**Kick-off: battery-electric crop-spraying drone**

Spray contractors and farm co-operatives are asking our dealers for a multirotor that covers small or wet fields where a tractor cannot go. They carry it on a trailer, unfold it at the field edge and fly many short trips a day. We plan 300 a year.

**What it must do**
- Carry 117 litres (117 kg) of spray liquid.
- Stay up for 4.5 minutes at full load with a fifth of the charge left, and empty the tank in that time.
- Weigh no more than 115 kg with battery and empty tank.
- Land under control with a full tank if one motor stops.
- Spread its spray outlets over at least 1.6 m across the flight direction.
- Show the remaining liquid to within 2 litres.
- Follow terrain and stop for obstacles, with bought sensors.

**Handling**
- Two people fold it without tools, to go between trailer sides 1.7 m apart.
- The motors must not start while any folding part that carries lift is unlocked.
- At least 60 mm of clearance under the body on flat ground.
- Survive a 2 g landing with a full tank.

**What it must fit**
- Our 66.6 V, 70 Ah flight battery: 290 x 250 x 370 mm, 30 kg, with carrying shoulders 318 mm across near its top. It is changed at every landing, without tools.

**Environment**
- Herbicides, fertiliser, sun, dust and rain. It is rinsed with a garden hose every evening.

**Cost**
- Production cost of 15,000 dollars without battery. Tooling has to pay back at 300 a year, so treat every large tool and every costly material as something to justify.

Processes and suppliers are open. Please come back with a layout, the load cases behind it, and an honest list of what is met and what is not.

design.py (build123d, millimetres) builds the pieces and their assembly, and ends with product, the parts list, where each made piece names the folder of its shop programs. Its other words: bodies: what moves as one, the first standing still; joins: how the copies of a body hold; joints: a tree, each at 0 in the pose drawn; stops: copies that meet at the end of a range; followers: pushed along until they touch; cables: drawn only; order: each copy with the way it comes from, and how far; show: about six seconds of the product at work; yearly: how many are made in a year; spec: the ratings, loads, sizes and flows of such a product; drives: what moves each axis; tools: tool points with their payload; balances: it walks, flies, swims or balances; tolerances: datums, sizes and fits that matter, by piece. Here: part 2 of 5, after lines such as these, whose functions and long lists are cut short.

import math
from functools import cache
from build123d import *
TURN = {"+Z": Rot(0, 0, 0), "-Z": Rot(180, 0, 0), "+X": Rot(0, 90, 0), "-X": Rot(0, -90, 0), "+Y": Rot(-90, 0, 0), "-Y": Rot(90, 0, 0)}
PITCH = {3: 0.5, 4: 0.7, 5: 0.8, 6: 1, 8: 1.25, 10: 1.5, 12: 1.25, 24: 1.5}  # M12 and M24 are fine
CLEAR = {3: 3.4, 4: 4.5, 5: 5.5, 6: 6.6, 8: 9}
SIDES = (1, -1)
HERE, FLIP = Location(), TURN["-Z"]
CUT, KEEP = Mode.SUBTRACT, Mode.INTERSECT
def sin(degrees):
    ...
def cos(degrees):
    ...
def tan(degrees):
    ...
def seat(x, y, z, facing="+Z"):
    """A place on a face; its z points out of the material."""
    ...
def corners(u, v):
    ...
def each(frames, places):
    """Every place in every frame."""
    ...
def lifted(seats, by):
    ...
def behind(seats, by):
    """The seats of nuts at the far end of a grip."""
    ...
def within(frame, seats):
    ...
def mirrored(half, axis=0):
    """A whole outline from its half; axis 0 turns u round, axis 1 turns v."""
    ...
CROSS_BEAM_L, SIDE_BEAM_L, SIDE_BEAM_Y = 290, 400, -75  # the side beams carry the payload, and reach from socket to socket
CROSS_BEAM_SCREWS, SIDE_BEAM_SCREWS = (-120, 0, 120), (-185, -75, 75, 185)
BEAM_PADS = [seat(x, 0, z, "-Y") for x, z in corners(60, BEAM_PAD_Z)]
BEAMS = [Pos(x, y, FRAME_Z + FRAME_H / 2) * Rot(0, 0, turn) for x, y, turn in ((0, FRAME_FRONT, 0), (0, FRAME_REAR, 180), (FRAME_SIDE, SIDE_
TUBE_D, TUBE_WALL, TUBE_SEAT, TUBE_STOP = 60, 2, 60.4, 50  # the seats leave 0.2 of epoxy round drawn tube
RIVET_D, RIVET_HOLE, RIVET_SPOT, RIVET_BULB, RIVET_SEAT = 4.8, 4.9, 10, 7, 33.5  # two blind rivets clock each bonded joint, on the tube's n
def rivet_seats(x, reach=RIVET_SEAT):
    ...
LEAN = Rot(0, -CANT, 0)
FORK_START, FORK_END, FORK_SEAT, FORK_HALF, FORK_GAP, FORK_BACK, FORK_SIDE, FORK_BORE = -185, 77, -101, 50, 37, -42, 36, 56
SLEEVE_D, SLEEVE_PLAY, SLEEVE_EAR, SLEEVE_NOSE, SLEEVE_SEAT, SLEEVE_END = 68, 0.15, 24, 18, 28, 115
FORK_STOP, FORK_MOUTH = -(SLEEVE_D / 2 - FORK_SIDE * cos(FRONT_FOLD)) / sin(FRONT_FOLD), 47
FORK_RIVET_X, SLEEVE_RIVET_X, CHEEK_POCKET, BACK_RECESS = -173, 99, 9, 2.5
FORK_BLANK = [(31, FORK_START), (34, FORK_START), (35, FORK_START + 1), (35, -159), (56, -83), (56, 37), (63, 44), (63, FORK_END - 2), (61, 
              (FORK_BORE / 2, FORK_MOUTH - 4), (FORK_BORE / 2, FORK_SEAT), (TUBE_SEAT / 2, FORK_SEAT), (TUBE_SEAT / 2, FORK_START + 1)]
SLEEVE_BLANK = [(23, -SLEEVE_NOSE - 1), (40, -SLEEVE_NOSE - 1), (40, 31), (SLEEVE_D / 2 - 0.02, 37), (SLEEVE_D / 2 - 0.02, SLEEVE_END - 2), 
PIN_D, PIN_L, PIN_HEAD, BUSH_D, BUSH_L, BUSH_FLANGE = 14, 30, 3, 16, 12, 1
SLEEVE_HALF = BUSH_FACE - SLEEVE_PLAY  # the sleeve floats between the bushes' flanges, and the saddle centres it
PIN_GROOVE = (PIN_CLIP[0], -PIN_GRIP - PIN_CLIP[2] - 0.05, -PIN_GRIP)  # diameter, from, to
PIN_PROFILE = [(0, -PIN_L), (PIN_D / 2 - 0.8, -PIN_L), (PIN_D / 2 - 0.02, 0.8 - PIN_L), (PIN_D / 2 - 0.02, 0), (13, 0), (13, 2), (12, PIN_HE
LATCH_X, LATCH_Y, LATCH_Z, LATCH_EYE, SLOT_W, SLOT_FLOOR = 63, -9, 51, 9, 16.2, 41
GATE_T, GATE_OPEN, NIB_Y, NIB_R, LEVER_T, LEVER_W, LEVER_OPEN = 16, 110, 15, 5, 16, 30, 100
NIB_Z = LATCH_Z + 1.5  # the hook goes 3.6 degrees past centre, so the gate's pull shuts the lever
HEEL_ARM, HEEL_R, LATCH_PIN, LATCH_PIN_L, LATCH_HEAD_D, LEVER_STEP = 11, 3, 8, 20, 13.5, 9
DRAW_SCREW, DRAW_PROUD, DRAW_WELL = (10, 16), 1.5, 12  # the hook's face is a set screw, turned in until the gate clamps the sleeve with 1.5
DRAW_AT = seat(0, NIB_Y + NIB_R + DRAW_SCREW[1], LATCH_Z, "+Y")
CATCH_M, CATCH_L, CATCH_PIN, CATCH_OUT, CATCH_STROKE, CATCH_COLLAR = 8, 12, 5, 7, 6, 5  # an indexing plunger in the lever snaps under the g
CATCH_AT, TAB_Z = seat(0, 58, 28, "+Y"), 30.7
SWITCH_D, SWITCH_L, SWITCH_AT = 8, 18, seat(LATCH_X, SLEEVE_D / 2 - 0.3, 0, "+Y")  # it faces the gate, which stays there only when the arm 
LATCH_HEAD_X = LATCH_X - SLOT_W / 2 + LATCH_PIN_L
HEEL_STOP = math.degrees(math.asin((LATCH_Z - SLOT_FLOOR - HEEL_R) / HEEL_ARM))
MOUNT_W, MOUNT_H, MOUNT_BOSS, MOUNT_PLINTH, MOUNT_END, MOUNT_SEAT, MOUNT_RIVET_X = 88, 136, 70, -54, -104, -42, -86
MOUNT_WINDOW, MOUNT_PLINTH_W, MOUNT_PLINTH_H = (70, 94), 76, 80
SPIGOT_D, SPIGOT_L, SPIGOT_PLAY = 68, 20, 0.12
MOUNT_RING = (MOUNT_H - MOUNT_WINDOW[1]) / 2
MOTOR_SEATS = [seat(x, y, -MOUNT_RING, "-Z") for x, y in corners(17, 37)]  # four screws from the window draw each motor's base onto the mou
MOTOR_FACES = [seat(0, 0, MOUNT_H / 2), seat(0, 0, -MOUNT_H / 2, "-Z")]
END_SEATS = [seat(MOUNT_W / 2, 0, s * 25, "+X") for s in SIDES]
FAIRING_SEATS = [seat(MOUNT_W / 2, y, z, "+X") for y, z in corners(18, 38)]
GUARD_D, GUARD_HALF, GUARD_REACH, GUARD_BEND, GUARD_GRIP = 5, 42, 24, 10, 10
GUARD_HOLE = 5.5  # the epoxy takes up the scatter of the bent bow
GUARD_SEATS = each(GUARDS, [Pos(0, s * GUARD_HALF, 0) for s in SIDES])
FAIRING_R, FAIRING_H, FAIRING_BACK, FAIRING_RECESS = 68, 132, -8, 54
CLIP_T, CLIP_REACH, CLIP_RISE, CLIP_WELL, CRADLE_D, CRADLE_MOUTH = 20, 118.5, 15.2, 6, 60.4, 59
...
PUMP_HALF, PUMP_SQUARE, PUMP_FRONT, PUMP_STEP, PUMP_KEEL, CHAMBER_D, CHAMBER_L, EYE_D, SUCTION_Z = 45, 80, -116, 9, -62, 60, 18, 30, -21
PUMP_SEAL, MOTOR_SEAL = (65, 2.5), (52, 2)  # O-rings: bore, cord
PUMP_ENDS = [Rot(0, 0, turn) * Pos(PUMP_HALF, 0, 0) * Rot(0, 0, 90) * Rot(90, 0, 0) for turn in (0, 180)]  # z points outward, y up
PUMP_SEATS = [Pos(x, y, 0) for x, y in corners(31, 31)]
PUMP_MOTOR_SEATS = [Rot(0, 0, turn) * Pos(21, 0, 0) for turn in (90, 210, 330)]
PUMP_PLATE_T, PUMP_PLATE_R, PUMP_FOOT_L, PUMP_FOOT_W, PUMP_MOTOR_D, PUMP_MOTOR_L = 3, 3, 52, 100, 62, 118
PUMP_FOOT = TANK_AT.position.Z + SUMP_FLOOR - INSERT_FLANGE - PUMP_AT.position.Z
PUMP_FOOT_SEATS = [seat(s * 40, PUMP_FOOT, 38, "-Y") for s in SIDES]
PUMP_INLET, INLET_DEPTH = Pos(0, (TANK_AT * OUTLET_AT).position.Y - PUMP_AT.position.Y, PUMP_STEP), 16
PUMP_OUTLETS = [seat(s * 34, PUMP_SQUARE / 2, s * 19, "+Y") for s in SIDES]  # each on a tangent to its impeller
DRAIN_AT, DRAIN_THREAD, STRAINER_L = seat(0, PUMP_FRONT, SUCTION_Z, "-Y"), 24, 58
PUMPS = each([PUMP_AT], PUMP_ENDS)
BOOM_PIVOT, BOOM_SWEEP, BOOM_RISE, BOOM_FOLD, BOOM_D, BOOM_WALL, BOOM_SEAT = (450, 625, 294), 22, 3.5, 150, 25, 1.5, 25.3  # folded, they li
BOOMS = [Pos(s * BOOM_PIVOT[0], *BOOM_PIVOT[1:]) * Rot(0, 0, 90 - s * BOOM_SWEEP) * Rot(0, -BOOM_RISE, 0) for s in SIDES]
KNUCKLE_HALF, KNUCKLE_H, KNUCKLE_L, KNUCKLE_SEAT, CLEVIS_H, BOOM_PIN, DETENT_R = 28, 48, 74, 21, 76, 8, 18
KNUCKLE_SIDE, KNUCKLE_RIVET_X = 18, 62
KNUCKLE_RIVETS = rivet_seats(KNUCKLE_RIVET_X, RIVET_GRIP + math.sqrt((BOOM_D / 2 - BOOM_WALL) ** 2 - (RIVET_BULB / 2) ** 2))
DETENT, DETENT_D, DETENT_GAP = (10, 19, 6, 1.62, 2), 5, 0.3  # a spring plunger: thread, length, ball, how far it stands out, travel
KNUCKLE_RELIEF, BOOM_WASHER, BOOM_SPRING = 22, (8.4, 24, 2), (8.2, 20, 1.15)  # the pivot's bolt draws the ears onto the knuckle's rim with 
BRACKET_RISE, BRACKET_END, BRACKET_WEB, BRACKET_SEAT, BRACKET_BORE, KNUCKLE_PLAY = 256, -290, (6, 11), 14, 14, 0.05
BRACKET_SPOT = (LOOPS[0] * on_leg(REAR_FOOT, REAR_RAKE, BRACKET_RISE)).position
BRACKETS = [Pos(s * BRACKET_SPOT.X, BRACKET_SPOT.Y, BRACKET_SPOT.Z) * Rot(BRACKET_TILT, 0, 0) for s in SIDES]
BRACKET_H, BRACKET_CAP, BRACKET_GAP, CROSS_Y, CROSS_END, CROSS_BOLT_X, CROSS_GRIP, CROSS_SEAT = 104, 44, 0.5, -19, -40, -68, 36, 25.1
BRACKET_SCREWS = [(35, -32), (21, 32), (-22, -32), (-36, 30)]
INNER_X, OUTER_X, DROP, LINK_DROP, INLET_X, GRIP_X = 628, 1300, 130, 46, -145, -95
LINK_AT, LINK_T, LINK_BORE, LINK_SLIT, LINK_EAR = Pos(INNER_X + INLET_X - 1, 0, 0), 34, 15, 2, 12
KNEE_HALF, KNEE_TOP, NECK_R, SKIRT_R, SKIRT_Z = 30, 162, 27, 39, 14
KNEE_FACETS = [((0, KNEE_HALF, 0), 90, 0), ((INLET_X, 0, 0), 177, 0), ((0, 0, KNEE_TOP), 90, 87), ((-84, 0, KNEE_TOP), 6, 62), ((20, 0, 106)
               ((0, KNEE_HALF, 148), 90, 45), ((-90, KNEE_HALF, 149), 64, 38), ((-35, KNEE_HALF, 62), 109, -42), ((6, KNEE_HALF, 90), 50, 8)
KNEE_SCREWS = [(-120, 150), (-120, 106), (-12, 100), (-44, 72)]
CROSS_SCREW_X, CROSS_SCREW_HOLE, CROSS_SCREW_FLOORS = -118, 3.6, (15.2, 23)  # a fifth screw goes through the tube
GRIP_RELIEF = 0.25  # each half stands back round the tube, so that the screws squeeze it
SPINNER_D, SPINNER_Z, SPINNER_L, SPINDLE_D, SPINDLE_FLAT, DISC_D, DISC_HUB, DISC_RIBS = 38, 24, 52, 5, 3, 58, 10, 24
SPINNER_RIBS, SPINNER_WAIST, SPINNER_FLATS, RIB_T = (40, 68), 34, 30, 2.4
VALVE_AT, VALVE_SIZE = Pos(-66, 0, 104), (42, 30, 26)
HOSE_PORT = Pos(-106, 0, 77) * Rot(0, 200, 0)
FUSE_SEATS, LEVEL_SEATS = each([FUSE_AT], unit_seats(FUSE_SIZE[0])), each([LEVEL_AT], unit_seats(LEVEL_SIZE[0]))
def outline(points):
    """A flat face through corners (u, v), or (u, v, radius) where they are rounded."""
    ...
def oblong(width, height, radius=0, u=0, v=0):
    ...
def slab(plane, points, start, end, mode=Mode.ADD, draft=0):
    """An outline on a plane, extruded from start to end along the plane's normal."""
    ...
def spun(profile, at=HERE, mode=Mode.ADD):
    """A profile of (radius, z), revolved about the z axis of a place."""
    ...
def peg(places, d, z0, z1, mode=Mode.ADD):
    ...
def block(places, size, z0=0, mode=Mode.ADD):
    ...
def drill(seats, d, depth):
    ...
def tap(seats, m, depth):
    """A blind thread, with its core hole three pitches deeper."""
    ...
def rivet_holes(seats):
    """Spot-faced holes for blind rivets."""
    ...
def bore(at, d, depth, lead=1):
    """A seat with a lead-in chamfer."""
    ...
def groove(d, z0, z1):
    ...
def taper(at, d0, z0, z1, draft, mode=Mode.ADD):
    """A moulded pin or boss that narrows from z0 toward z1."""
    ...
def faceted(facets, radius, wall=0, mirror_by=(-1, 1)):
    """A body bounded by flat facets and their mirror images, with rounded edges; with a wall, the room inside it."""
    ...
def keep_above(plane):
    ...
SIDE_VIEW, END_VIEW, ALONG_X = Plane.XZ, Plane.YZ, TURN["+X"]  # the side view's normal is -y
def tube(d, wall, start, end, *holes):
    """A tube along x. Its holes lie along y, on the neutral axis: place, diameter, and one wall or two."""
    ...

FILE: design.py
def make_hinge_fork():
    with BuildPart() as fork:
        spun(FORK_BLANK, ALONG_X)
        slab(Plane.XY, [(FORK_START, FORK_BACK), (FORK_END, FORK_BACK), (FORK_END, 0), (44, 0, 8), (6, 26, 30), (-83, FORK_SIDE), (FORK_START, FORK_SIDE)], -70, 70, KEEP)
        for flip in (HERE, FLIP):
            block([flip * Pos(-35, 0, FORK_HALF)], (2 * 70, 120, 20), mode=CUT)
            slab(Plane(flip), oblong(58, 36, 8.5, -49), FORK_HALF - CHEEK_POCKET, FORK_HALF, CUT)
            block([flip * Pos(LATCH_X, 0, SLOT_FLOOR)], (SLOT_W, 120, 30), mode=CUT)
        slab(SIDE_VIEW, [(FORK_STOP, -FORK_GAP, 8.5), (FORK_MOUTH, -FORK_GAP, 8.5), (FORK_MOUTH, FORK_GAP, 8.5), (FORK_STOP, FORK_GAP, 8.5)], -60, SLEEVE_D / 2 + 1, CUT)
        drill([seat(0, 0, FORK_HALF)], BUSH_D, 2 * FORK_HALF)
        slab(SIDE_VIEW, oblong(106, 52, 8.5, -23), -FORK_BACK - BACK_RECESS, -FORK_BACK, CUT)
        rivet_holes(rivet_seats(FORK_RIVET_X))
        pivots = [seat(LATCH_HEAD_X, LATCH_Y, s * LATCH_Z, "+X") for s in SIDES]
        peg(pivots, LATCH_HEAD_D, 0, FORK_END - LATCH_HEAD_X, CUT)
        drill(pivots, LATCH_PIN + 0.1, LATCH_HEAD_X - LATCH_X)
        tap(lifted(pivots, -LATCH_PIN_L), 6, 13)
    return fork.part


def make_hinge_sleeve():
    with BuildPart() as sleeve:
        spun(SLEEVE_BLANK, ALONG_X)
        plan = mirrored([(SLEEVE_END, SLEEVE_D / 2), (22, SLEEVE_D / 2), (-SLEEVE_NOSE, 13, 14)], 1)
        slab(Plane.XY, plan, -SLEEVE_HALF, SLEEVE_HALF, KEEP)
        slab(SIDE_VIEW, oblong(100, 2 * SLEEVE_EAR, 8.5, u=-28), -50, 50, CUT)
        drill([seat(0, 0, SLEEVE_HALF)], PIN_D, 2 * SLEEVE_HALF)
        rivet_holes(rivet_seats(SLEEVE_RIVET_X))
        peg([SWITCH_AT], SWITCH_D + 0.1, -SWITCH_L, 1, CUT)
    return sleeve.part


def make_hinge_pin():
    with BuildPart() as pin:
        spun(PIN_PROFILE)
        groove(*PIN_GROOVE)
    return pin.part


def latch_eye(z, heel_angle, thickness):
    """The eye round a latch pivot, with a heel that meets the floor of the fork's slot when it is open."""
    eye = Pos(0, LATCH_Y, z)
    peg([eye * ALONG_X], 2 * LATCH_EYE, -thickness / 2, thickness / 2)
    with BuildSketch(END_VIEW) as heel:
        with Locations((LATCH_Y, z)):
            Circle(LATCH_EYE - 0.5)
        with Locations((LATCH_Y + HEEL_ARM * cos(heel_angle), z + HEEL_ARM * sin(heel_angle))):
            Circle(HEEL_R)
        make_hull()
    extrude(heel.sketch, thickness / 2, both=True)
    peg([eye * ALONG_X], LATCH_PIN + 0.1, -thickness, thickness, CUT)


def make_clamp_gate():
    """A half shell with a nib for the lever's hook, and a tab for the finger and the safety catch."""
    tip, neck = NIB_Y - NIB_R + 1, NIB_Y + NIB_R - 2
    with BuildPart() as gate:
        tab = [(34, TAB_Z, 2.5), (45, TAB_Z, 0.8), (38, 40, 2)]
        body = [(LATCH_Y, -LATCH_Z - 8), (12, -LATCH_Z - 4, 14), (44, -22, 30), (44, 12, 20), *tab, (neck, 40, 3.5), (neck, NIB_Z), (tip, NIB_Z), (tip, 0), (1, 0), (1, -43, 3.5), (LATCH_Y, -43)]
        slab(END_VIEW, body, -GATE_T / 2, GATE_T / 2)
        peg([seat(0, NIB_Y, NIB_Z, "+X")], 2 * NIB_R, -GATE_T / 2, GATE_T / 2)
        peg([ALONG_X], SLEEVE_D, -GATE_T, GATE_T, CUT)
        latch_eye(-LATCH_Z, 180 - HEEL_STOP + GATE_OPEN, GATE_T)
    return gate.part


def make_latch_lever():
    hook, roof, back = NIB_Y + NIB_R + DRAW_PROUD, NIB_Z + NIB_R, CATCH_AT.position.Y
    with BuildPart() as lever:
        tail = [(back, 48, 12), (back, 20, 3), (back - CATCH_L, 20, 2), (back - CATCH_L, 41, 3.5)]
        body = [(LATCH_Y, LATCH_Z + 8), (-2, 73, 8), (30, 72, 30), *tail, (hook, 41, 2), (hook, roof, 3.5), (4, roof, 3.5), (LATCH_Y, LATCH_Z - 7)]
        slab(END_VIEW, body, -LEVER_W / 2, LEVER_W / 2)
        for s in SIDES:
            slab(END_VIEW, oblong(60, 80, u=LEVER_STEP - 30, v=LATCH_Z), s * LEVER_T / 2, s * LEVER_W, CUT)
        latch_eye(LATCH_Z, 180 + HEEL_STOP - LEVER_OPEN, LEVER_T)
        drill([DRAW_AT], DRAW_SCREW[0], DRAW_SCREW[1] + 2)
        peg([DRAW_AT], DRAW_WELL, 0, 30, CUT)
        drill([CATCH_AT], CATCH_M, CATCH_L)
    return lever.part


MOUNT_TUBE = LEAN.inverse() * seat(MOUNT_END, 0, 0, "-X")
MOUNT_RIVETS = each([LEAN.inverse()], rivet_seats(MOUNT_RIVET_X))


def make_motor_mount():
    half = MOUNT_W / 2
    with BuildPart() as mount:
        slab(Plane.XY, mirrored([(half, half, 16), (-half, half, 1.5), (-half, MOUNT_PLINTH_W / 2), (-60, MOUNT_PLINTH_W / 2)], 1), -MOUNT_H / 2, MOUNT_H / 2)
        slab(SIDE_VIEW, mirrored([(half, MOUNT_H / 2), (-half, MOUNT_H / 2), (-half, MOUNT_PLINTH_H / 2, 8.5), (-60, MOUNT_PLINTH_H / 2)], 1), -half, half, KEEP)
        block([MOUNT_TUBE], (200, 200, 50), MOUNT_END - MOUNT_PLINTH, CUT)
        spun([(0, MOUNT_END - MOUNT_PLINTH), (MOUNT_BOSS / 2, MOUNT_END - MOUNT_PLINTH), (MOUNT_BOSS / 2, 0), (0, 0)], MOUNT_TUBE)
        bore(MOUNT_TUBE, TUBE_SEAT, MOUNT_SEAT - MOUNT_END)
        drill([MOUNT_TUBE], TUBE_STOP, 76)
        slab(SIDE_VIEW, oblong(*MOUNT_WINDOW, 10.5), -half, half, CUT)
        for face in MOTOR_FACES:
            bore(face, SPIGOT_D, MOUNT_RING + 2)
        drill(each(MOTOR_FACES, MOTOR_SEATS), CLEAR[6], MOUNT_RING)
        drill(END_SEATS + FAIRING_SEATS, 5, 13)
        drill(GUARD_SEATS, GUARD_HOLE, GUARD_GRIP)
        rivet_holes(MOUNT_RIVETS)
    return mount.part


def make_lead_guard():
    """A bow of rod that keeps the leads in beside the mount."""
    with BuildPart() as guard:
        with BuildLine(END_VIEW) as path:
            FilletPolyline(*mirrored([(GUARD_HALF, -GUARD_GRIP), (GUARD_HALF, GUARD_REACH)]), radius=GUARD_BEND)
        with BuildSketch(Plane((0, GUARD_HALF, -GUARD_GRIP))):
            Circle(GUARD_D / 2)
        sweep(path=path.wire())
    return guard.part


def fairing_form(wall):
    """The fairing's outside, or with a wall its inside: half a barrel whose cheeks run back with draft."""
    r, lean = FAIRING_R - wall, 3
    with BuildSketch() as plan:
        with BuildLine():
            arc = ThreePointArc((r * sin(lean), -r * cos(lean)), (r, 0), (r * sin(lean), r * cos(lean)))
            cheek = r / cos(lean) - (FAIRING_BACK - wall) * tan(lean)
            Polyline(arc @ 1, (FAIRING_BACK - wall, cheek), (FAIRING_BACK - wall, -cheek), arc @ 0)
        make_face()
    return plan.sketch


def fairing_recesses(wall):
    """The two flat recesses in the fairing's face and the wells of its screws; with a wall, the plastic behind them."""
    for s in SIDES:
        slab(END_VIEW, oblong(72 + 2 * wall, 26 + 2 * wall, 8 + wall, v=s * 38), FAIRING_R + 2, FAIRING_RECESS - wall, CUT, 3)
    for at in FAIRING_SEATS:
        taper(at, 12.5 + 2 * wall, 16, SHELL - wall, 3, CUT)


def fairing_skin():
    with BuildPart() as skin:
        extrude(fairing_form(0), FAIRING_H / 2, both=True)
        slab(SIDE_VIEW, mirrored([(FAIRING_R + 2, FAIRING_H / 2 - 3), (FAIRING_BACK, FAIRING_H / 2)], 1), -80, 80, KEEP)
        fairing_recesses(0)
    return skin.part


def make_pod_fairing():
    with BuildPart() as fairing:
        add(fairing_skin())
        with BuildPart(mode=CUT):
            extrude(fairing_form(SHELL), FAIRING_H, both=True)
            fairing_recesses(SHELL)
        drill(lifted(FAIRING_SEATS, SHELL), CLEAR[5], SHELL)
        slab(END_VIEW, oblong(56, 20, 9, v=FAIRING_H / 2), 40, 80, CUT, 2)
        slab(SIDE_VIEW, mirrored([(FAIRING_BACK - 1, 34), (16, 30, 12)], 1), -80, 80, CUT)  # lets the air in through each cheek
    return fairing.part


def make_arm_clip():
    """The cradle on a rear pod that snaps onto the front arm's tube when the arms are folded; a road strap hooks over its horns. It is turned over for the other side."""
    jaw = [(70, 44, 20), (CLIP_REACH + 9, 41.5, 6.5), (CLIP_REACH + 9, 52, 2), (CLIP_REACH + 18, 52, 3), (CLIP_REACH + 18, 34, 2), (CLIP_REACH + 7, CRADLE_MOUTH / 2), (CLIP_REACH, CRADLE_MOUTH / 2)]
    cradle = Pos(0, CLIP_REACH, CLIP_RISE)
    with BuildPart() as clip:
        slab(END_VIEW, [(-14, -36, 8), (-14, 36, 8), (24, 36, 20), *((u, CLIP_RISE + v, *r) for u, v, *r in mirrored(jaw, 1)), (40, -36, 20)], 0, CLIP_T)
        peg([cradle * ALONG_X], CRADLE_D, 0, CLIP_T, CUT)
        drill([cradle * Rot(turn, 0, 0) * seat(CLIP_T, -36, 0, "+X") for turn in range(-80, 81, 20)], 7, CLIP_T)
        slab(END_VIEW, oblong(44, 44, 9, 40, CLIP_RISE / 3), 0, CLIP_T, CUT)
        screws = each([Pos(CLIP_T - MOUNT_W / 2, 0, 0)], END_SEATS)
        drill(screws + behind(screws, CLIP_T), 10, CLIP_WELL)
        drill(screws, CLEAR[5], CLIP_T)
    return clip.part


# ---- Motor and propeller

BASE_VENT_SEATS = [Rot(0, 0, 10 + 360 / BASE_VENTS * k) * seat(BASE_VENT_R, 0, BASE_T) for k in range(BASE_VENTS)]
LEAD_VENTS = BASE_VENT_SEATS[3:6]  # the phase leads enter here, through grommets


def make_motor_base():
    with BuildPart() as base:
        spun(BASE_PROFILE)
        peg([HERE], *BASE_RELIEF, CUT)
        drill(BASE_VENT_SEATS, BASE_VENT_D, BASE_T)
        drill([Rot(0, 0, 360 / SLOTS * (k + 0.5)) * Pos(67.5, 0, BASE_T) for k in range(SLOTS)], BASE_NOTCH, BASE_T)
        drill(lifted(MOTOR_SEATS, -MOUNT_RING), 6, BASE_LAND_T)
    return base.part


def make_motor_bell():
    with BuildPart() as bell:
        spun(BELL_PROFILE)
        with BuildSketch(Plane.XY.offset(POST_TOP)) as windows:
            Circle(BELL_RIM)
            Circle(BELL_HUB, mode=CUT)
            with PolarLocations(BELL_RIM / 2, BELL_SPOKES, 30):
                Rectangle(BELL_RIM + 4, BELL_SPOKE_W, mode=CUT)
            fillet(windows.vertices(), 5.5)
        extrude(amount=MOTOR_H - POST_TOP, mode=CUT)
        drill(lifted(YOKE_SEATS, MOTOR_H), 6, MOTOR_H - POST_TOP)
    return bell.part


def make_motor_shaft():
    with BuildPart() as shaft:
        spun(SHAFT_PROFILE)
        groove(*SHAFT_GROOVE)
        peg([HERE], SHAFT_BORE, -10, MOTOR_H + 10, CUT)
    return shaft.part


def clamp_outline():
    """The plan that yoke and top plate share."""
    with BuildSketch() as plan:
        SlotCenterToCenter(2 * PIVOT_R, 36)
        Circle(STOP_Y + STOP_D / 2 + 2)
        fillet(plan.vertices().filter_by(lambda v: abs(v.X) < PIVOT_R - 1 and abs(v.Y) > 1), 12)
    return plan.sketch


def make_propeller_yoke():
    with BuildPart() as yoke:
        extrude(clamp_outline(), YOKE_T)
        peg([Pos(0, s * STOP_Y, 0) for s in SIDES], STOP_D, YOKE_T, PLATE_Z - 1)  # the posts that stop the folding blades
        bore(FLIP, PILOT_D, YOKE_T, 0.5)
        drill(lifted(YOKE_SEATS, YOKE_T), YOKE_BORE, YOKE_T - YOKE_SCREW_Z)
        drill(lifted(YOKE_SEATS, YOKE_T), CLEAR[6], YOKE_T)
        peg(PIVOTS, PIVOT_BOSS[0], -PIVOT_BOSS[1], 0)
        drill(lifted(PIVOTS, YOKE_T), PIVOT_D, PIVOT_SINK)
        drill(lifted(PIVOTS, YOKE_T), 10, YOKE_T + PIVOT_BOSS[1])
    return yoke.part


def make_propeller_plate():
    with BuildPart() as plate:
        extrude(clamp_outline(), PLATE_T)
        drill(lifted(PIVOTS, PLATE_T), PIVOT_D, PLATE_T)
        drill([Pos(0, 0, PLATE_T)], 30, PLATE_T)
    return plate.part


def blade_growth(x):
    """How far station x has grown from the neck into the wing, and how far it lies from the belly toward the tip."""
    t = min(max((x - BLADE_NECK) / (BLADE_BELLY - BLADE_NECK), 0), 1)
    return t * t * (3 - 2 * t), (x - BLADE_BELLY) / (BLADE_L - BLADE_BELLY)


def blade_line(x, hand, face, span=(0, 1), skin=0):
    """Points across a span of the chord at station x: on the blade's back (face 1), its mean line (0) or its underside (-1), or a skin's depth inside."""
    (grown, out), tip = blade_growth(x), max(0, 1 - (BLADE_L - x) / 90) ** 2
    blend = lambda neck, wing: neck + grown * (wing - neck)
    chord = blend(NECK_W, BLADE_CHORD + out * (TIP_CHORD - BLADE_CHORD))
    lead, pitch = blend(NECK_W / 2, 0.32 * chord) - 22 * tip, blend(0, math.degrees(math.atan(tan(BLADE_PITCH) * (BLADE_BELLY + PIVOT_R) / (x + PIVOT_R))))
    chord, thick, cone = chord - 22 * tip, blend(EYE_T - 1, BLADE_T + out * (TIP_T - BLADE_T)), CONING * max(x - BLADE_NECK, 0) / (BLADE_L - BLADE_NECK)
    points = []
    for share in (0, 0.02, 0.08, 0.2, 0.35, 0.5, 0.65, 0.8, 0.92, 0.98, 1):
        t = span[0] + share * (span[1] - span[0])
        rise = face and face * (0.5 - skin + (thick - 1) / 2 * blend((1 - abs(2 * t - 1) ** 3) ** 0.5, 3.08 * math.sqrt(t) * (1 - t) ** 1.5))
        y = lead - t * chord * cos(pitch)
        points.append((x, hand * y, cone + y * tan(pitch) + blend(0, 0.14 * chord * t * (1 - t)) + rise))
    return points


def blade_curve(points):
    return Edge.make_spline([Vector(p) for p in points], parameters=list(range(len(points))))


def blade_section(x, hand, **inside):
    back, under = blade_line(x, hand, 1, **inside), blade_line(x, hand, -1, **inside)[::-1]
    return Face(Wire([blade_curve(back), Edge.make_line(back[-1], under[0]), blade_curve(under), Edge.make_line(under[-1], back[0])]))


@cache
def blade_form(hand):
    """A blade's outside, thickest at a quarter of its chord."""
    with BuildPart() as form:
        sections = [blade_section(x, hand) for x in BLADE_X]
        loft(sections)
        extrude(sections[0], BLADE_NECK, dir=(-1, 0, 0))
        spun([(0, -EYE_T / 2), (EYE_R - 0.5, -EYE_T / 2), (EYE_R, 0), (EYE_R - 0.5, EYE_T / 2), (0, EYE_T / 2)])
        peg([HERE], PIVOT_D + 0.2, -EYE_T, EYE_T, CUT)
        keep_above(END_VIEW.offset(0.4 - EYE_R))  # the gate's land
    return form.part


@cache
def blade_hollow(hand):
    """The room between the shells, behind a solid nose; the eye is cored between ribs."""
    sections, (neck, belly, end) = [], HOLLOW_SPANS
    for x in BLADE_X[:HOLLOW_STATIONS]:
        grown, out = blade_growth(x)[0], max(x - BLADE_BELLY, 0) / (BLADE_X[HOLLOW_STATIONS - 1] - BLADE_BELLY)
        sections.append(blade_section(x, hand, span=[n + grown * (b + out * (e - b) - n) for n, b, e in zip(neck, belly, end)], skin=ROOT_SKIN + grown * (BLADE_SKIN - ROOT_SKIN)))
    with BuildSketch() as pockets:
        Circle(EYE_POCKET)
        Circle(EYE_HUB, mode=CUT)
        with PolarLocations(EYE_R / 2, EYE_RIBS, 180):
            Rectangle(EYE_R, BLADE_RIB, mode=CUT)
        fillet(pockets.vertices(), 0.8)
    with BuildPart() as hollow:
        loft(sections)
        extrude(sections[0], BLADE_NECK - EYE_R / 2, dir=(-1, 0, 0))
        spun([(0, -EYE_T / 2), (EYE_R + 0.1, -EYE_T / 2), (EYE_R - 0.4, 0), (EYE_R + 0.1, EYE_T / 2), (0, EYE_T / 2)], mode=CUT)
        for side in SIDES:
            extrude(pockets.sketch, side * (EYE_T / 2 - ROOT_SKIN), taper=1)
    return hollow.part


@cache
def blade_below(hand, wide=110, deep=90):
    """The room under a blade's mean surface, in which its shells meet."""
    with BuildPart() as below:
        sections = []
        for x in BLADE_X:
            line = blade_line(x, hand, 0, (-0.15, 1.15))
            rest = [line[-1], (x, -hand * wide, line[-1][2]), (x, -hand * wide, -deep), (x, hand * wide, -deep), (x, hand * wide, line[0][2]), line[0]]
            sections.append(Face(Wire([blade_curve(line), *(Edge.make_line(a, b) for a, b in zip(rest, rest[1:]))])))
        loft(sections)
        extrude(sections[0], BLADE_NECK + 2 * EYE_R, dir=(-1, 0, 0))
        extrude(sections[-1], 20, dir=(1, 0, 0))
    return below.part


def underside_plan(hand, gap=0):
    """The part of a blade that its lower shell covers, seen from above."""
    (x0, y0), (x1, y1) = REBATE
    with BuildPart() as plan:
        slab(Plane.XY, [(x, hand * y, *r) for x, y, *r in ((-30, 80), (-30, -80), (x0 - gap, -80), (x0 - gap, y0 + gap, 6 + gap), (x1 - gap, y1 + gap, 6 - gap), (x1 - gap, 80))], -80, 80)
    return plan.part


def blade_shell(hand, lower):
    """Bonded along the nose and the rebate, the shells make a closed section that is free of flutter to 2900 rpm; each has its half of the eye."""
    gap = BLADE_BOND if lower else 0
    with BuildPart() as shell:
        add(blade_form(hand))
        add(Pos(0, 0, -gap) * blade_below(hand) & underside_plan(hand, gap), mode=KEEP if lower else CUT)
        add(blade_hollow(hand), mode=CUT)
    return shell.part


def make_blade_ccw():
    return blade_shell(1, False)


def make_blade_cw():
    return blade_shell(-1, False)


def make_blade_underside_ccw():
    return blade_shell(1, True)


def make_blade_underside_cw():
    return blade_shell(-1, True)


def sink_section():
    with BuildSketch() as section:
        add(outline(SINK_SECTION))
        with Locations(*((s * (SINK_HALF + 28) / 2, z) for s in SIDES for z in SINK_FINS)):
            Rectangle(SINK_HALF - 28, SINK_FIN_T)
        Circle(TUBE_D / 2, mode=CUT)
        for s in SIDES:
            add(outline([(s * 14, 33), (s * 26, 33), (s * 26, 21)]), mode=CUT)
    return section.sketch


def make_controller_sink():
    with BuildPart() as sink:
        extrude(END_VIEW * sink_section(), SINK_L / 2, dir=(1, 0, 0), both=True)
        drill(SINK_SEATS, CLEAR[5], SINK_FOOT)
        drill(lifted(SINK_SEATS, 36), 10, 35)
        drill(each([Rot(0, 0, 180)], SINK_SEATS), 5, SINK_FOOT)
        drill(ESC_COVER_SEATS, 4, 6)
    return sink.part

def cover_form(wall=0):
    with BuildPart() as form:
        add(faceted(ESC_FACETS, 5, wall, (1, -1)))
        slab(Plane.XY, oblong(50 - 1.2 * wall, 82 - 1.2 * wall, 8, u=4), ESC_TOP - 4, ESC_TOP + 4 - wall, draft=30)  # raised panel
    return form.part


def cover_skin():
    with BuildPart() as skin:
        add(cover_form())
        with BuildPart():  # ribs over the leads
            for y in range(-24, 25, 12):
                slab(Plane.XY, oblong(30, 2.4, u=64, v=y), 60, 76, draft=1.5)
            slab(SIDE_VIEW, [(52, 71.5), (77, 61.5), (76, 70, 2), (56, 75)], -30, 30, KEEP)
        keep_above(Plane.XY.offset(ESC_RIM))
    return skin.part


def cover_moulding():
    with BuildPart() as cover:
        add(cover_skin())
        add(cover_form(SHELL), mode=CUT)
        slab(END_VIEW, mirrored([(38, ESC_RIM - 1), (36, 53, 4)]), ESC_OUT - 8, ESC_OUT + 1, CUT)  # the leads leave here
    return cover.part


def make_controller_cover():
    with BuildPart() as cover:
        add(cover_moulding())
        drill(lifted(ESC_COVER_SEATS, 4), CLEAR[4], 5)
        drill([LIGHT_AT], 6, SHELL + 1)
    return cover.part


# ---- Nose

def nose_form(wall=0):
    with BuildPart() as form:
        add(faceted(NOSE_FACETS, NOSE_ROUND, wall))
        add(faceted(CHIN_FACETS, NOSE_ROUND, wall))
        add(faceted(CHEEK_FACETS, 4, wall))
        for at in NOSE_SEATS:
            spun([(0, SHELL - wall), (4.5 + wall, SHELL - wall), (6.5 + wall, 110), (0, 110)], at, CUT)
    return form.part


def nose_skin():
    with BuildPart() as skin:
        add(nose_form())
        slab(SIDE_VIEW, oblong(LIDAR_W + 9, LIDAR_H + 9, 7, v=LIDAR_Z + 0.5), NOSE_L - 5, NOSE_L + LIDAR_LIP, draft=3)
        keep_above(SIDE_VIEW)
        keep_above(-Plane.XY)
    return skin.part


def nose_moulding():
    with BuildPart() as nose:
        add(nose_skin())
        add(nose_form(SHELL), mode=CUT)
        slab(SIDE_VIEW, oblong(LIDAR_W + 2, LIDAR_H + 2, 4, v=LIDAR_Z), NOSE_L - 10, NOSE_L + 2, CUT, 1)
        slab(SIDE_VIEW, CAMERA_WINDOW, 95, 150, CUT, 1)
        for s in SIDES:
            for vent in VENTS:
                slab(SIDE_VIEW, [(s * x, z, r) for x, z, r in vent], 76, 152, CUT, 0.6)
        drill(lifted(NOSE_SEATS, SHELL), CLEAR[4], SHELL)
    return nose.part


def make_nose():
    with BuildPart() as nose:
        add(nose_moulding())
        drill([CHIN_AT], 8, SHELL + 1)
    return nose.part


def hood_form(wall=0):
    with BuildPart() as form:
        add(faceted(HOOD_FACETS, NOSE_ROUND, wall))
        add(faceted(HUMP_FACETS, NOSE_ROUND, wall))
        spun([(0, 90), (70 - 1.2 * wall, 90), (RADOME_D / 2 + 4 - 0.4 * wall, MAST_Z - wall), (0, MAST_Z - wall)], Pos(0, MAST_Y, 0))
        for s in SIDES:
            spun([(0, 45), (31 - wall, 45), (22 - 0.8 * wall, ANTENNA_Z - wall), (0, ANTENNA_Z - wall)], Pos(s * ANTENNA_X, MAST_Y, 0))
        for at in HOOD_SEATS:
            spun([(0, SHELL - wall), (4.5 + wall, SHELL - wall), (6 + wall, 80), (0, 80)], at, CUT)
    return form.part


def hood_skin():
    with BuildPart() as skin:
        add(hood_form())
        keep_above(Plane.XY)
    return skin.part


def make_hood():
    with BuildPart() as hood:
        add(hood_skin())
        add(hood_form(SHELL), mode=CUT)
        drill(lifted(HOOD_SEATS, SHELL) + RADAR_SEATS, CLEAR[4], SHELL)
        drill([Pos(0, MAST_Y, MAST_Z)], 20, SHELL)
        drill([Pos(s * ANTENNA_X, MAST_Y, ANTENNA_Z) for s in SIDES], 12.5, SHELL)
    return hood.part


def radome_form(wall=0):
    r = RADOME_D / 2 - wall
    with BuildPart() as form:
        spun([(0, 0), (r, 0), (r - RADOME_H * tan(1), RADOME_H - wall, 6 - wall), (0, RADOME_H - wall)])
    return form.part


def make_radome():
    with BuildPart() as radome:
        add(radome_form())
        add(radome_form(SHELL), mode=CUT)
    return radome.part


SENSOR_PLATE_AT = NOSE_AT * seat(0, SENSOR_PLATE_Y + SENSOR_PLATE_T, 0, "-Y")
LIDAR_SEATS = [Pos(s * 36, LIDAR_Z, 0) for s in SIDES]


def make_sensor_plate():
    with BuildPart() as plate:
        slab(Plane.XY, SENSOR_PLATE, 0, SENSOR_PLATE_T)
        drill(within(SENSOR_PLATE_AT, each([NOSE_AT], NOSE_SEATS)), 4, SENSOR_PLATE_T)
        drill(lifted(within(SENSOR_PLATE_AT, each(BEAMS[:1], BEAM_PADS)), NOSE_SPACER + SENSOR_PLATE_T), CLEAR[5], SENSOR_PLATE_T)
        drill(lifted(LIDAR_SEATS, SENSOR_PLATE_T), CLEAR[4], SENSOR_PLATE_T)
        drill([Pos(0, z, SENSOR_PLATE_T) for z in (LIDAR_Z, CAMERA_LEAD_Z)], SENSOR_HOLE_D, SENSOR_PLATE_T)
        for s in SIDES:
            slab(Plane.XY, [(s * x, z, 10) for x, z in ((78, -22), (152, -22), (152, -72), (112, -112), (78, -112))], 0, SENSOR_PLATE_T, CUT)
    return plate.part


def make_vent_filter():
    with BuildPart() as mat:
        slab(Plane.XY, oblong(86, 104, 4), 0, FILTER_T)
    return mat.part


# ---- Landing gear

def make_skid_loop():
    with BuildPart() as loop:
        with BuildLine(END_VIEW) as path:
            FilletPolyline(*LOOP, radius=SKID_BEND)
        for run in path.edges():
            with BuildSketch(Plane(run @ 0, x_dir=(1, 0, 0), z_dir=run % 0)):
                Circle(SKID_D / 2)
                Circle(SKID_D / 2 - SKID_WALL, mode=CUT)
            sweep(path=run)
        bolts = [*(seat(0, SIDE_BEAM_Y + y, LOOP_H - SKID_D / 2, "-Z") for y in SKID_BOLTS), LAMP_BOLT]
        drill(bolts, CLEAR[8], SKID_D)
        drill(bolts, SKID_SPACER[1] + 0.2, SKID_D / 2)
    return loop.part


def saddle_section():
    with BuildSketch() as section:
        add(outline(mirrored([(SADDLE_W / 2, 4, 1), (SADDLE_W / 2, SADDLE_TOP, 2)])))
        Circle(SKID_D / 2, mode=CUT)
        add(outline(oblong(SADDLE_W - 6, SADDLE_TOP - 36, 3, v=SADDLE_TOP / 2 + 12)), mode=CUT)
    return section.sketch


SADDLE_SCREWS = [seat(0, y, SADDLE_TOP - 6, "-Z") for y in SIDE_BEAM_SCREWS]
SADDLE_BOLTS = [Pos(0, y, 0) * Rot(0, -LOOP_LEAN, 0) * seat(0, 0, -SKID_D / 2, "-Z") for y in SKID_BOLTS]


def make_gear_saddle():
    with BuildPart() as saddle:
        extrude(SIDE_VIEW * saddle_section(), SIDE_BEAM_L / 2, dir=(0, 1, 0), both=True)
        drill(SADDLE_SCREWS, CLEAR[5], 6)
        peg(SADDLE_SCREWS, 10, 0, SADDLE_TOP, CUT)
        drill(lifted(SADDLE_BOLTS, -SKID_D + 2), 8, 20)
    return saddle.part


def flange(at, width, reach, angle, thickness, radius):
    """A sheet-metal flange that leaves a place toward +x and bends up; reach is its flat length."""
    with BuildSketch(Plane(at * SIDE_VIEW.location)) as section:
        with BuildLine():
            inner = JernArc((0, thickness), (1, 0), radius, angle)
            outer = JernArc((0, 0), (1, 0), radius + thickness, angle)
            way = Vector(cos(angle), sin(angle)) * reach
            Polyline(inner @ 1, inner @ 1 + way, outer @ 1 + way, outer @ 1)
            Line(inner @ 0, outer @ 0)
        make_face()
    extrude(section.sketch, width / 2, both=True)


def leg_saddle_section():
    with BuildSketch() as section:
        add(outline(mirrored([(-LEG_SADDLE_BACK, CLAMP_HALF + 6.5, 1), (-8, CLAMP_HALF + 6.5, 1)], 1)))
        Circle(SKID_D / 2, mode=CUT)
    return section.sketch


def make_leg_saddle():
    with BuildPart() as saddle:
        extrude(leg_saddle_section(), LEG_SADDLE_L / 2, both=True)
        drill(CLAMP_SEATS, CLEAR[6], LEG_SADDLE_BACK)
    return saddle.part


TRAY_AT = Pos(0, 0, TRAY_Z)
TRAY_SEATS = lifted(each(LEG_CLAMPS, CLAMP_SEATS), TRAY_T)


def make_battery_tray():
    middle, length = (TRAY_FRONT + TRAY_REAR) / 2, TRAY_REAR - TRAY_FRONT
    with BuildPart() as tray:
        block([Pos(0, middle, 0)], (2 * TRAY_FLAT, length, TRAY_T))
        for s in SIDES:
            flange(Pos(s * TRAY_FLAT, middle, 0) * Rot(0, 0, 90 - 90 * s), length, TRAY_WALL, 90 + LOOP_LEAN, TRAY_T, TRAY_R)
        flange(Pos(0, TRAY_FRONT, 0) * Rot(0, 0, -90), TRAY_LIP_W, TRAY_LIP, 90, TRAY_T, TRAY_R)
        for u, v, width, height in TRAY_WINDOWS:
            slab(Plane.XY, oblong(width, height, 20, u, v), 0, TRAY_T, CUT)
        drill(within(TRAY_AT, TRAY_SEATS), CLEAR[6], TRAY_T)
        drill(within(TRAY_AT, YOKE_BOLTS), CLEAR[6], TRAY_T)
        drill(within(TRAY_AT, [PLUG_CLIP_AT]), CLEAR[6], TRAY_T)
        drill(within(TRAY_AT, FUSE_SEATS), CLEAR[4], TRAY_T)
    return tray.part


def mitred(start, end, mitres):
    """Square tube along x; a mitred end is longer on top."""
    half = YOKE_BOX / 2
    slab(SIDE_VIEW, [(start + half * mitres[0], -half), (end - half * mitres[1], -half), (end + half * mitres[1], half), (start - half * mitres[0], half)], -half, half)
    slab(END_VIEW, oblong(YOKE_BOX - 2 * YOKE_WALL, YOKE_BOX - 2 * YOKE_WALL), start - half, end + half, CUT)


YOKE_AT, REAR_BAR_AT = (Pos(0, y, TRAY_Z - YOKE_BOX / 2) for y in (YOKE_Y, REAR_BAR_Y))
BAR_BOLTS = [seat(s * YOKE_BOLT_X, 0, -YOKE_BOX / 2, "-Z") for s in SIDES]


def spacer_holes(seats):
    """Bolt holes through square tube, with room for a spacer in the near wall."""
    drill(seats, CLEAR[6], YOKE_BOX)
    drill(seats, YOKE_SPACER[1] + 0.2, YOKE_WALL)


def make_yoke_bar():
    with BuildPart() as bar:
        mitred(-YOKE_HALF, YOKE_HALF, (1, 1))
        spacer_holes(BAR_BOLTS)
    return bar.part


def make_rear_bar():
    with BuildPart() as bar:
        mitred(-REAR_BAR_L / 2, REAR_BAR_L / 2, (0, 0))
        spacer_holes([*BAR_BOLTS, seat(0, YOKE_BOX / 2, 0, "+Y")])
    return bar.part


def make_yoke_post():
    with BuildPart() as post:
        mitred(0, YOKE_POST - YOKE_BOX / 2, (1, 0))
        spacer_holes([seat(YOKE_HOLE - YOKE_BOX / 2, 0, YOKE_BOX / 2)])
    return post.part


# ---- Tank, spray box and pumps

TANK_SEATS = CELL_SEATS + each([BOX_AT], BOX_TANK_SEATS) + each(PUMPS, PUMP_FOOT_SEATS) + each([CABLE_BAR_AT], CABLE_BAR_SEATS) + LEVEL_SEATS


def tank_form(wall=0):
    """The tank's outside, or with a wall the room in it."""
    with BuildPart() as form:
        add(faceted(TANK_FACETS, TANK_ROUND, wall))
        if not wall:
            with BuildPart():  # the bead at the mould's seam
                add(faceted(TANK_FACETS, TANK_ROUND, -SEAM_H))
                block([HERE], (3 * TANK_HALF, 2 * TANK_L, SEAM_W), TANK_SEAM - SEAM_W / 2, KEEP)
        add(faceted(SUMP_FACETS, 12, wall))
        for at in RIDGES:
            start, end, r = RIDGE_ENDS[0] + wall, RIDGE_ENDS[1] - wall, RIDGE_R - wall
            spun([(0, start), (r, start, r - 2), (r, end, r - 2), (0, end)], at)
        r, knee = OUTLET_D / 2 - wall, wall * tan(22.5)
        spun([(0, -10), (r + 16 - knee, -10), (r, 6 - knee, 4 + wall), (r, OUTLET_H - wall, 6 - wall), (0, OUTLET_H - wall)], OUTLET_AT)
        for cell in within(TANK_AT, CELLS):
            floor, half = -INSERT_FLANGE - wall, CHANNEL_HALF + knee
            slab(Plane(cell * TURN["+Y"]), mirrored([(half + 14, -floor - 14), (half, -floor, 4 + wall)]), SUMP_FLOOR, -SUMP_FLOOR, CUT)
        r, end, root = INSERT_D / 2 + wall, -POCKET_L - wall, wall / 4
        boss = [(r + root, -INSERT_FLANGE - wall), (r, -INSERT_FLANGE - wall - root)] if wall else []
        for at in within(TANK_AT, TANK_SEATS):
            spun([(0, 0), (r + root, 0), *boss, (r, end, POCKET_ROUND + wall), (0, end)], at, CUT)
    return form.part


def make_tank():
    with BuildPart() as tank:
        add(tank_form())
        add(tank_form(TANK_WALL), mode=CUT)
        drill([FILLER_AT], FILLER_BORE, TANK_WALL)
        drill(lifted([OUTLET_AT], OUTLET_H), OUTLET_BORE, TANK_WALL)
    return tank.part


def make_tank_cap():
    with BuildPart() as cap:
        spun(CAP_PROFILE)
        with BuildSketch(Plane.XY.offset(CAP_TOP)):  # leaves two wings for the hand
            Circle(50)
            with Locations(*((0, s * (WING_START + 20)) for s in SIDES)):
                RectangleRounded(WING_T, 40, 4, mode=CUT)
        extrude(amount=WING_H, mode=CUT)
        drill([Pos(0, 0, CAP_TOP)], VENT_D, CAP_TOP)
    return cap.part


def make_cable_bar():
    with BuildPart() as bar:
        with BuildSketch():
            SlotOverall(CABLE_BAR_L, 16)
        extrude(amount=CABLE_BAR_T)
        drill(lifted(CABLE_BAR_SEATS, CABLE_BAR_T), TANK_CLEAR, CABLE_BAR_T)
        drill([Pos(x, 0, CABLE_BAR_T) for x in range(-80, 81, 40)], 5.5, CABLE_BAR_T)  # for cable ties
    return bar.part


SPRAY_SEATS = [Pos(x, y, BOX_PLATE_T) for x, y in SPRAY_HOLES]


def make_box_plate():
    with BuildPart() as plate:
        slab(Plane.XY, mirrored([(BOX_EAR, BOX_H / 2, 10), (BOX_EAR, -BOX_H / 2, 10), (STRIP_W / 2, -BOX_H / 2, 4), (STRIP_W / 2, STRIP_Y - STRIP_H / 2, 4)]), 0, BOX_PLATE_T)
        drill(lifted(BOX_TANK_SEATS, BOX_PLATE_T), TANK_CLEAR, BOX_PLATE_T)
        drill(BOX_EAR_SEATS + STRIP_SEATS, 4, BOX_PLATE_T)
        drill(SPRAY_SEATS, 3, BOX_PLATE_T)
    return plate.part


def box_form(wall=0):
    with BuildPart() as form:
        add(faceted(BOX_FACETS, 8, wall))
        slab(Plane.XY, oblong(236 - wall, 150 - wall, 12, v=8), BOX_D - 4, BOX_D + 2 - wall, draft=30)  # raised middle panel
    return form.part


def box_skin():
    with BuildPart() as skin:
        add(box_form())
        keep_above(Plane.XY)
        for x, y in corners(BOX_EAR - 15, 58):
            slab(Plane.XY, oblong(30, 64, 6, x, y), 0, SHELL)
    return skin.part


def make_box_cover():
    with BuildPart() as cover:
        add(box_skin())
        add(box_form(SHELL), mode=CUT)
        drill([Pos(at.position.X, at.position.Y, SHELL) for at in BOX_EAR_SEATS], EAR_CLEAR, SHELL)
        drill(lifted([BREATHER_AT], SHELL), BREATHER_D, SHELL)
        for at, holes in ENTRIES.values():
            slab(Plane(at), ENTRY_NOTCH, -8, 2, CUT)
    return cover.part


def gasket_outline(inset):
    x, y = BOX_W / 2 - inset, BOX_H / 2 - inset
    return mirrored([(x - 11, y, 6), (x, y - 11, 6), (x, 15 - y, 6), (x - 15, -y, 6)])


def make_box_gasket():
    with BuildPart() as gasket:
        slab(Plane.XY, gasket_outline(0), 0, GASKET_T)
        slab(Plane.XY, gasket_outline(GASKET_W), 0, GASKET_T, CUT)
    return gasket.part


def board(size, holes):
    with BuildPart() as piece:
        slab(Plane.XY, oblong(*size), 0, BOARD_T)
        drill([Pos(x, y, BOARD_T) for x, y in holes], BOARD_HOLE, BOARD_T)
    return piece.part


def make_spray_board():
    return board(SPRAY_BOARD, SPRAY_HOLES)


def make_hub_board():
    with BuildPart() as piece:
        add(board(HUB_BOARD, HUB_HOLES))
        drill([Pos(HUB_SUPPLY[0], HUB_SUPPLY[1] + 3 * s, BOARD_T) for s in SIDES], 2.1, BOARD_T)  # the supply's wires are soldered in
    return piece.part


def seal_room(ring):
    """Inner radius, outer radius and depth of a face groove that squeezes an O-ring by a fifth."""
    bore, cord = ring
    inner = bore / 2 - 0.2 * cord
    return inner, inner + 1.4 * cord, 0.8 * cord


def seal_groove(at, ring):
    inner, outer, depth = seal_room(ring)
    spun([(inner, 0), (outer, 0), (outer, -depth), (inner, -depth)], at, CUT)


def make_pump_body():
    half = PUMP_SQUARE / 2
    with BuildPart() as body:
        slab(END_VIEW, [(half, half, 8), (-half, half, 8), (-half, PUMP_STEP), (PUMP_FRONT, PUMP_STEP), (PUMP_FRONT, -48, 8), (-84, PUMP_KEEL, 16), (-40, PUMP_KEEL, 24), (-10, -half, 12), (half, -half, 8)], -PUMP_HALF, PUMP_HALF)
        for end in PUMP_ENDS:
            bore(end, CHAMBER_D, CHAMBER_L, 0.5)
            seal_groove(end, PUMP_SEAL)
            tap(each([end], PUMP_SEATS), 5, 14)
        peg([ALONG_X], EYE_D, -PUMP_HALF, PUMP_HALF, CUT)
        bore(PUMP_INLET, SEAL_BORE, INLET_DEPTH, 1.5)
        drill([PUMP_INLET], 20, PUMP_STEP - SUCTION_Z)
        drill([DRAIN_AT], DRAIN_THREAD, 14)
        drill([DRAIN_AT], DRAIN_THREAD - PITCH[DRAIN_THREAD], -PUMP_FRONT + 8)
        drill(PUMP_OUTLETS, 12, 11)
        drill(PUMP_OUTLETS, 12 - PITCH[12], 28)
    return body.part


PUMP_BEND = PUMP_FOOT - PUMP_PLATE_T - PUMP_PLATE_R


def make_pump_plate():
    with BuildPart() as plate:
        slab(Plane.XY, mirrored([(PUMP_FOOT_W / 2, PUMP_BEND), (PUMP_FOOT_W / 2, 30, 10), (PUMP_SQUARE / 2, 10, 10), (PUMP_SQUARE / 2, -PUMP_SQUARE / 2, 8)]), 0, PUMP_PLATE_T)
        flange(Pos(0, PUMP_BEND, 0) * Rot(0, 0, 90), PUMP_FOOT_W, PUMP_FOOT_L - PUMP_PLATE_T - PUMP_PLATE_R, 90, PUMP_PLATE_T, PUMP_PLATE_R)
        drill(lifted(PUMP_SEATS, PUMP_PLATE_T), CLEAR[5], PUMP_PLATE_T)
        drill(lifted(PUMP_MOTOR_SEATS, PUMP_PLATE_T), CLEAR[4], PUMP_PLATE_T)
        drill([Pos(0, 0, PUMP_PLATE_T)], 22.2, PUMP_PLATE_T)
        drill(lifted(PUMP_FOOT_SEATS, PUMP_PLATE_T), TANK_CLEAR, PUMP_PLATE_T)
    return plate.part


IMPELLER_D, IMPELLER_T, IMPELLER_H, IMPELLER_Z, VANES = 56, 3, 13, -4, 6


def make_impeller():
    with BuildPart() as impeller:
        peg([HERE], IMPELLER_D, 0, IMPELLER_T)
        peg([HERE], 14, 0, IMPELLER_H)
        with BuildSketch():
            with PolarLocations(20, VANES):
                SlotOverall(15, 3, rotation=-20)
        extrude(amount=IMPELLER_H)
        drill([Pos(0, 0, IMPELLER_H)], 8, IMPELLER_H)
    return impeller.part


# ---- Booms

BRACKET_LEG = BRACKETS[0].inverse() * LOOPS[0] * on_leg(REAR_FOOT, REAR_RAKE, BRACKET_RISE)
BRACKET_ROOT = BOOMS[0].inverse() * BRACKETS[0]  # the clamp, seen from the boom's pivot
BRACKET_SEATS = [[seat(s * x, -BRACKET_SEAT, z, "-Y") for x, z in BRACKET_SCREWS] for s in SIDES]
CROSS_BOLT = seat(CROSS_BOLT_X, -CROSS_GRIP - BRACKET_GAP, 0, "-Y")
PLUNGER_AT = seat(-DETENT_R, 0, KNUCKLE_H / 2 + DETENT_GAP, "-Z")
FOLDED_STOP = Rot(0, 0, -BOOM_FOLD) * seat(60, -KNUCKLE_SIDE, 0, "+Y")


def bracket_cap(side):
    """The front half of a boom bracket, which also takes the cross tube."""
    half = BRACKET_H / 2
    with BuildPart() as cap:
        slab(SIDE_VIEW, mirrored([(62, 10, 6), (48, half, 6), (-46, half, 6), (-88, 17, 6)], 1), BRACKET_GAP, BRACKET_CAP)
        slab(Plane.XY, [(-90, 0), (70, 0), (70, -6), (30, -BRACKET_CAP), (-44, -BRACKET_CAP), (-90, -35)], -60, 60, KEEP)
        slab(END_VIEW, mirrored([(0, half + 2), (-8, half + 2), (-BRACKET_CAP, 22)], 1), -100, 100, KEEP)
        peg([BRACKET_LEG], SKID_D, -80, 80, CUT)
        peg([Pos(0, CROSS_Y, 0) * ALONG_X], CROSS_SEAT, -90, CROSS_END, CUT)
        drill(BRACKET_SEATS[0], CLEAR[6], BRACKET_SEAT)
        drill([CROSS_BOLT], CLEAR[6], CROSS_GRIP)
        peg([*BRACKET_SEATS[0], CROSS_BOLT], BRACKET_BORE, 0, BRACKET_CAP, CUT)
        if side < 0:
            mirror(about=Plane.YZ, mode=Mode.REPLACE)
    return cap.part


def bracket(side):
    """The rear half of a boom bracket: an I-section strut from the leg to the clevis, about the boom's pivot."""
    ear, gap = CLEVIS_H / 2, KNUCKLE_H / 2 + KNUCKLE_PLAY
    with BuildPart() as body:
        slab(Plane.XY, [(BRACKET_END, 76), (BRACKET_END, -30), (-200, -30, 40), (-100, -22, 40), (-52, -30, 40), (0, -30), (0, 30), (-100, 30, 60), (-235, 76, 40)], -70, ear)
        peg([HERE], 60, -70, ear)
        slab(SIDE_VIEW, [(BRACKET_END, 38), (BRACKET_END, -62), (-200, -62, 40), (-100, -32, 40), (-52, -ear, 30), (40, -ear), (40, ear), (-52, ear, 30), (-100, 32, 40), (-200, 38, 40)], -80, 40, KEEP)
        slab(SIDE_VIEW, [(-KNUCKLE_HALF, -gap), (40, -gap), (40, gap), (-KNUCKLE_HALF, gap)], -40, 40, CUT)
        block([FOLDED_STOP], (100, 2 * gap, 60), mode=CUT)
        for start, end in ((BRACKET_WEB[0], -40), (BRACKET_WEB[1], 80)):
            slab(SIDE_VIEW, [(-186, -52, 11), (-100, -26, 40), (-38, -34, 11), (-38, 34, 11), (-100, 26, 40), (-212, 32, 11)], -start, -end, CUT)
        keep_above(Plane(BRACKET_ROOT * seat(0, BRACKET_GAP, 0, "+Y")))
        peg([BRACKET_ROOT * BRACKET_LEG], SKID_D, -90, 90, CUT)
        tap(lifted(each([BRACKET_ROOT], BRACKET_SEATS[0]), -BRACKET_SEAT - BRACKET_GAP), 6, 17)
        peg([HERE], BOOM_PIN + 0.1, -ear, ear, CUT)
        drill([Pos(-DETENT_R, 0, ear)], DETENT[0], ear - gap)
        if side < 0:
            mirror(about=Plane.XZ, mode=Mode.REPLACE)
    return body.part


def make_left_bracket_cap():
    return bracket_cap(1)


def make_right_bracket_cap():
    return bracket_cap(-1)


def make_left_bracket():
    return bracket(1)


def make_right_bracket():
    return bracket(-1)


def make_cross_tube():
    return tube(BOOM_D, BOOM_WALL, -BRACKET_SPOT.X - CROSS_END, BRACKET_SPOT.X + CROSS_END, *((s * (BRACKET_SPOT.X + CROSS_BOLT_X), CLEAR[6], 2) for s in SIDES))


def make_boom_knuckle():
    """Its square corner stops the boom spread, and its flat side folded."""
    half, side = KNUCKLE_HALF, KNUCKLE_SIDE
    with BuildPart() as knuckle:
        plan = [(-half, half, 2), (-half, -24, 26), (10, -24, 12), (17, -side, 8.5), (KNUCKLE_L, -side), (KNUCKLE_L, side), (52, side, 10), (36, half, 6)]
        slab(Plane.XY, plan, -KNUCKLE_H / 2, KNUCKLE_H / 2)
        rivet_holes(KNUCKLE_RIVETS)
        bore(seat(KNUCKLE_L, 0, 0, "+X"), BOOM_SEAT, KNUCKLE_L - KNUCKLE_SEAT)
        drill([Pos(0, 0, KNUCKLE_H / 2)], BOOM_PIN + 0.1, KNUCKLE_H)
        drill(lifted((HERE, FLIP), KNUCKLE_H / 2), KNUCKLE_RELIEF, 0.5)
        drill([Rot(0, 0, turn) * Pos(-DETENT_R, 0, KNUCKLE_H / 2) for turn in (0, BOOM_FOLD)], DETENT_D, KNUCKLE_H)  # detents
    return knuckle.part


def make_boom_tube():
    return tube(BOOM_D, BOOM_WALL, KNUCKLE_SEAT, OUTER_X + GRIP_X, (KNUCKLE_RIVET_X, RIVET_HOLE, 2), (OUTER_X + CROSS_SCREW_X, CROSS_SCREW_HOLE, 2))


LINK_SCREW = seat(-LINK_T / 2, -LINK_EAR, 23.5, "-Y")

def make_drop_link():
    """Hangs the inner atomizer under the boom: a slit collar with a spigot of the boom's size."""
    with BuildPart() as link:
        slab(END_VIEW, mirrored([(LINK_EAR, 30, 2), (LINK_EAR, 15, 6.5), (19, 8, 6), (19, -LINK_DROP - 19, 17)]), -LINK_T, 0)
        peg([seat(0, 0, -LINK_DROP, "+X")], BOOM_D, 0, GRIP_X - INLET_X + 1)
        peg([seat(0, 0, -LINK_DROP, "+X")], LINK_BORE, -LINK_T, 60, CUT)
        peg([ALONG_X], BOOM_D, -LINK_T, 0, CUT)
        block([Pos(-LINK_T / 2, 0, 0)], (LINK_T, LINK_SLIT, 32), mode=CUT)
        drill([LINK_SCREW], 3.4, 2 * LINK_EAR)
        drill([LINK_SCREW], 4.6, LINK_EAR)
        drill([seat(CROSS_SCREW_X - INLET_X + 1, -BOOM_D / 2, -LINK_DROP, "-Y")], CROSS_SCREW_HOLE, BOOM_D)
    return link.part


def knee_form(wall=0):
    with BuildPart() as form:
        add(faceted(KNEE_FACETS, 6, wall, (1, -1)))
        r, foot = NECK_R - wall, SKIRT_Z - wall
        spun([(0, foot), (SKIRT_R - wall, foot), (SKIRT_R - wall, SKIRT_Z + 5 - wall / 2), (r, SKIRT_Z + 19 - wall / 2), (r, 66), (0, 66)])
    return form.part


def knee_skin(side):
    """The outside of an atomizer's half, with the wells of its screws."""
    facing, floor = ("+Y", 3) if side > 0 else ("-Y", 11)
    with BuildPart() as skin:
        add(knee_form())
        keep_above(Plane((0, 0, 0), z_dir=(0, side, 0)))
        for x, z in KNEE_SCREWS:
            taper(seat(x, 0, z, facing), 8.4, KNEE_HALF + 1, floor, 1, CUT)
        taper(seat(CROSS_SCREW_X, 0, DROP, facing), 7.6, KNEE_HALF + 1, CROSS_SCREW_FLOORS[side < 0], 1, CUT)
    return skin.part


def spinner_waist():
    """The section at which the ribs hold the atomizer motor against turning."""
    with BuildSketch() as waist:
        Circle(SPINNER_WAIST / 2)
        Rectangle(SPINNER_WAIST, SPINNER_FLATS, mode=KEEP)
    return waist.sketch


def atomizer_half(side):
    facing, inward = ("+Y" if side > 0 else "-Y"), Plane((0, 0, 0), x_dir=(1, 0, 0), z_dir=(0, side, 0))
    with BuildPart() as half:
        add(knee_skin(side))
        with BuildPart(mode=CUT):
            add(knee_form(SHELL))
            for x, z in KNEE_SCREWS:
                taper(seat(x, 0, z, facing), 12.6, KNEE_HALF, 0, 1, CUT)
            taper(seat(CROSS_SCREW_X, 0, DROP, facing), 11.6, KNEE_HALF, 0, 1, CUT)
            valve_x, _, valve_z = VALVE_AT.position
            ribs = [*((x, DROP, RIB_T, 40, 0) for x in (-132, GRIP_X - 8)), *((0, z, 24, RIB_T, 10) for z in SPINNER_RIBS),
                    *((valve_x + s * 12, valve_z, RIB_T, VALVE_SIZE[2] + 8, 12.2) for s in SIDES), (valve_x, valve_z, VALVE_SIZE[0] + 8, RIB_T, 12.2)]
            for x, z, width, height, end in ribs:
                slab(inward, oblong(width, height, u=x, v=-side * z), KNEE_HALF, end, CUT, 0.6)
        block([VALVE_AT], (VALVE_SIZE[0] + 0.2, VALVE_SIZE[1], VALVE_SIZE[2] + 0.2), -VALVE_SIZE[2] / 2 - 0.1, CUT)
        extrude(Plane.XY.offset(SPINNER_Z) * spinner_waist(), SPINNER_L, mode=CUT)
        peg([seat(0, 0, DROP, "+X")], BOOM_D, INLET_X - 1, GRIP_X, CUT)
        peg([HOSE_PORT], 22, -8, 8, CUT)
        drill([seat(x, 12 * side, z, facing) for x, z in KNEE_SCREWS], 3.9 if side > 0 else 2.8, 12)
        drill([seat(CROSS_SCREW_X, KNEE_HALF * side, DROP, facing)], 3.9 if side > 0 else 2.8, KNEE_HALF)
        slab(SIDE_VIEW, [(INLET_X - 1, 0), (GRIP_X + 3, 0), (GRIP_X + 3, KNEE_TOP + 1), (INLET_X - 1, KNEE_TOP + 1)], -GRIP_RELIEF, GRIP_RELIEF, CUT)
    return half.part


def make_atomizer_lid():
    return atomizer_half(1)


def make_atomizer_body():
    return atomizer_half(-1)


def spindle_section(play=0):
    """The D-shaft of the atomizer motor."""
    with BuildSketch() as section:
        Circle(SPINDLE_D / 2 - play)
        with Locations((SPINDLE_D / 2 + 0.6 - play, 0)):
            Rectangle(2, SPINDLE_D, mode=CUT)
    return section.sketch
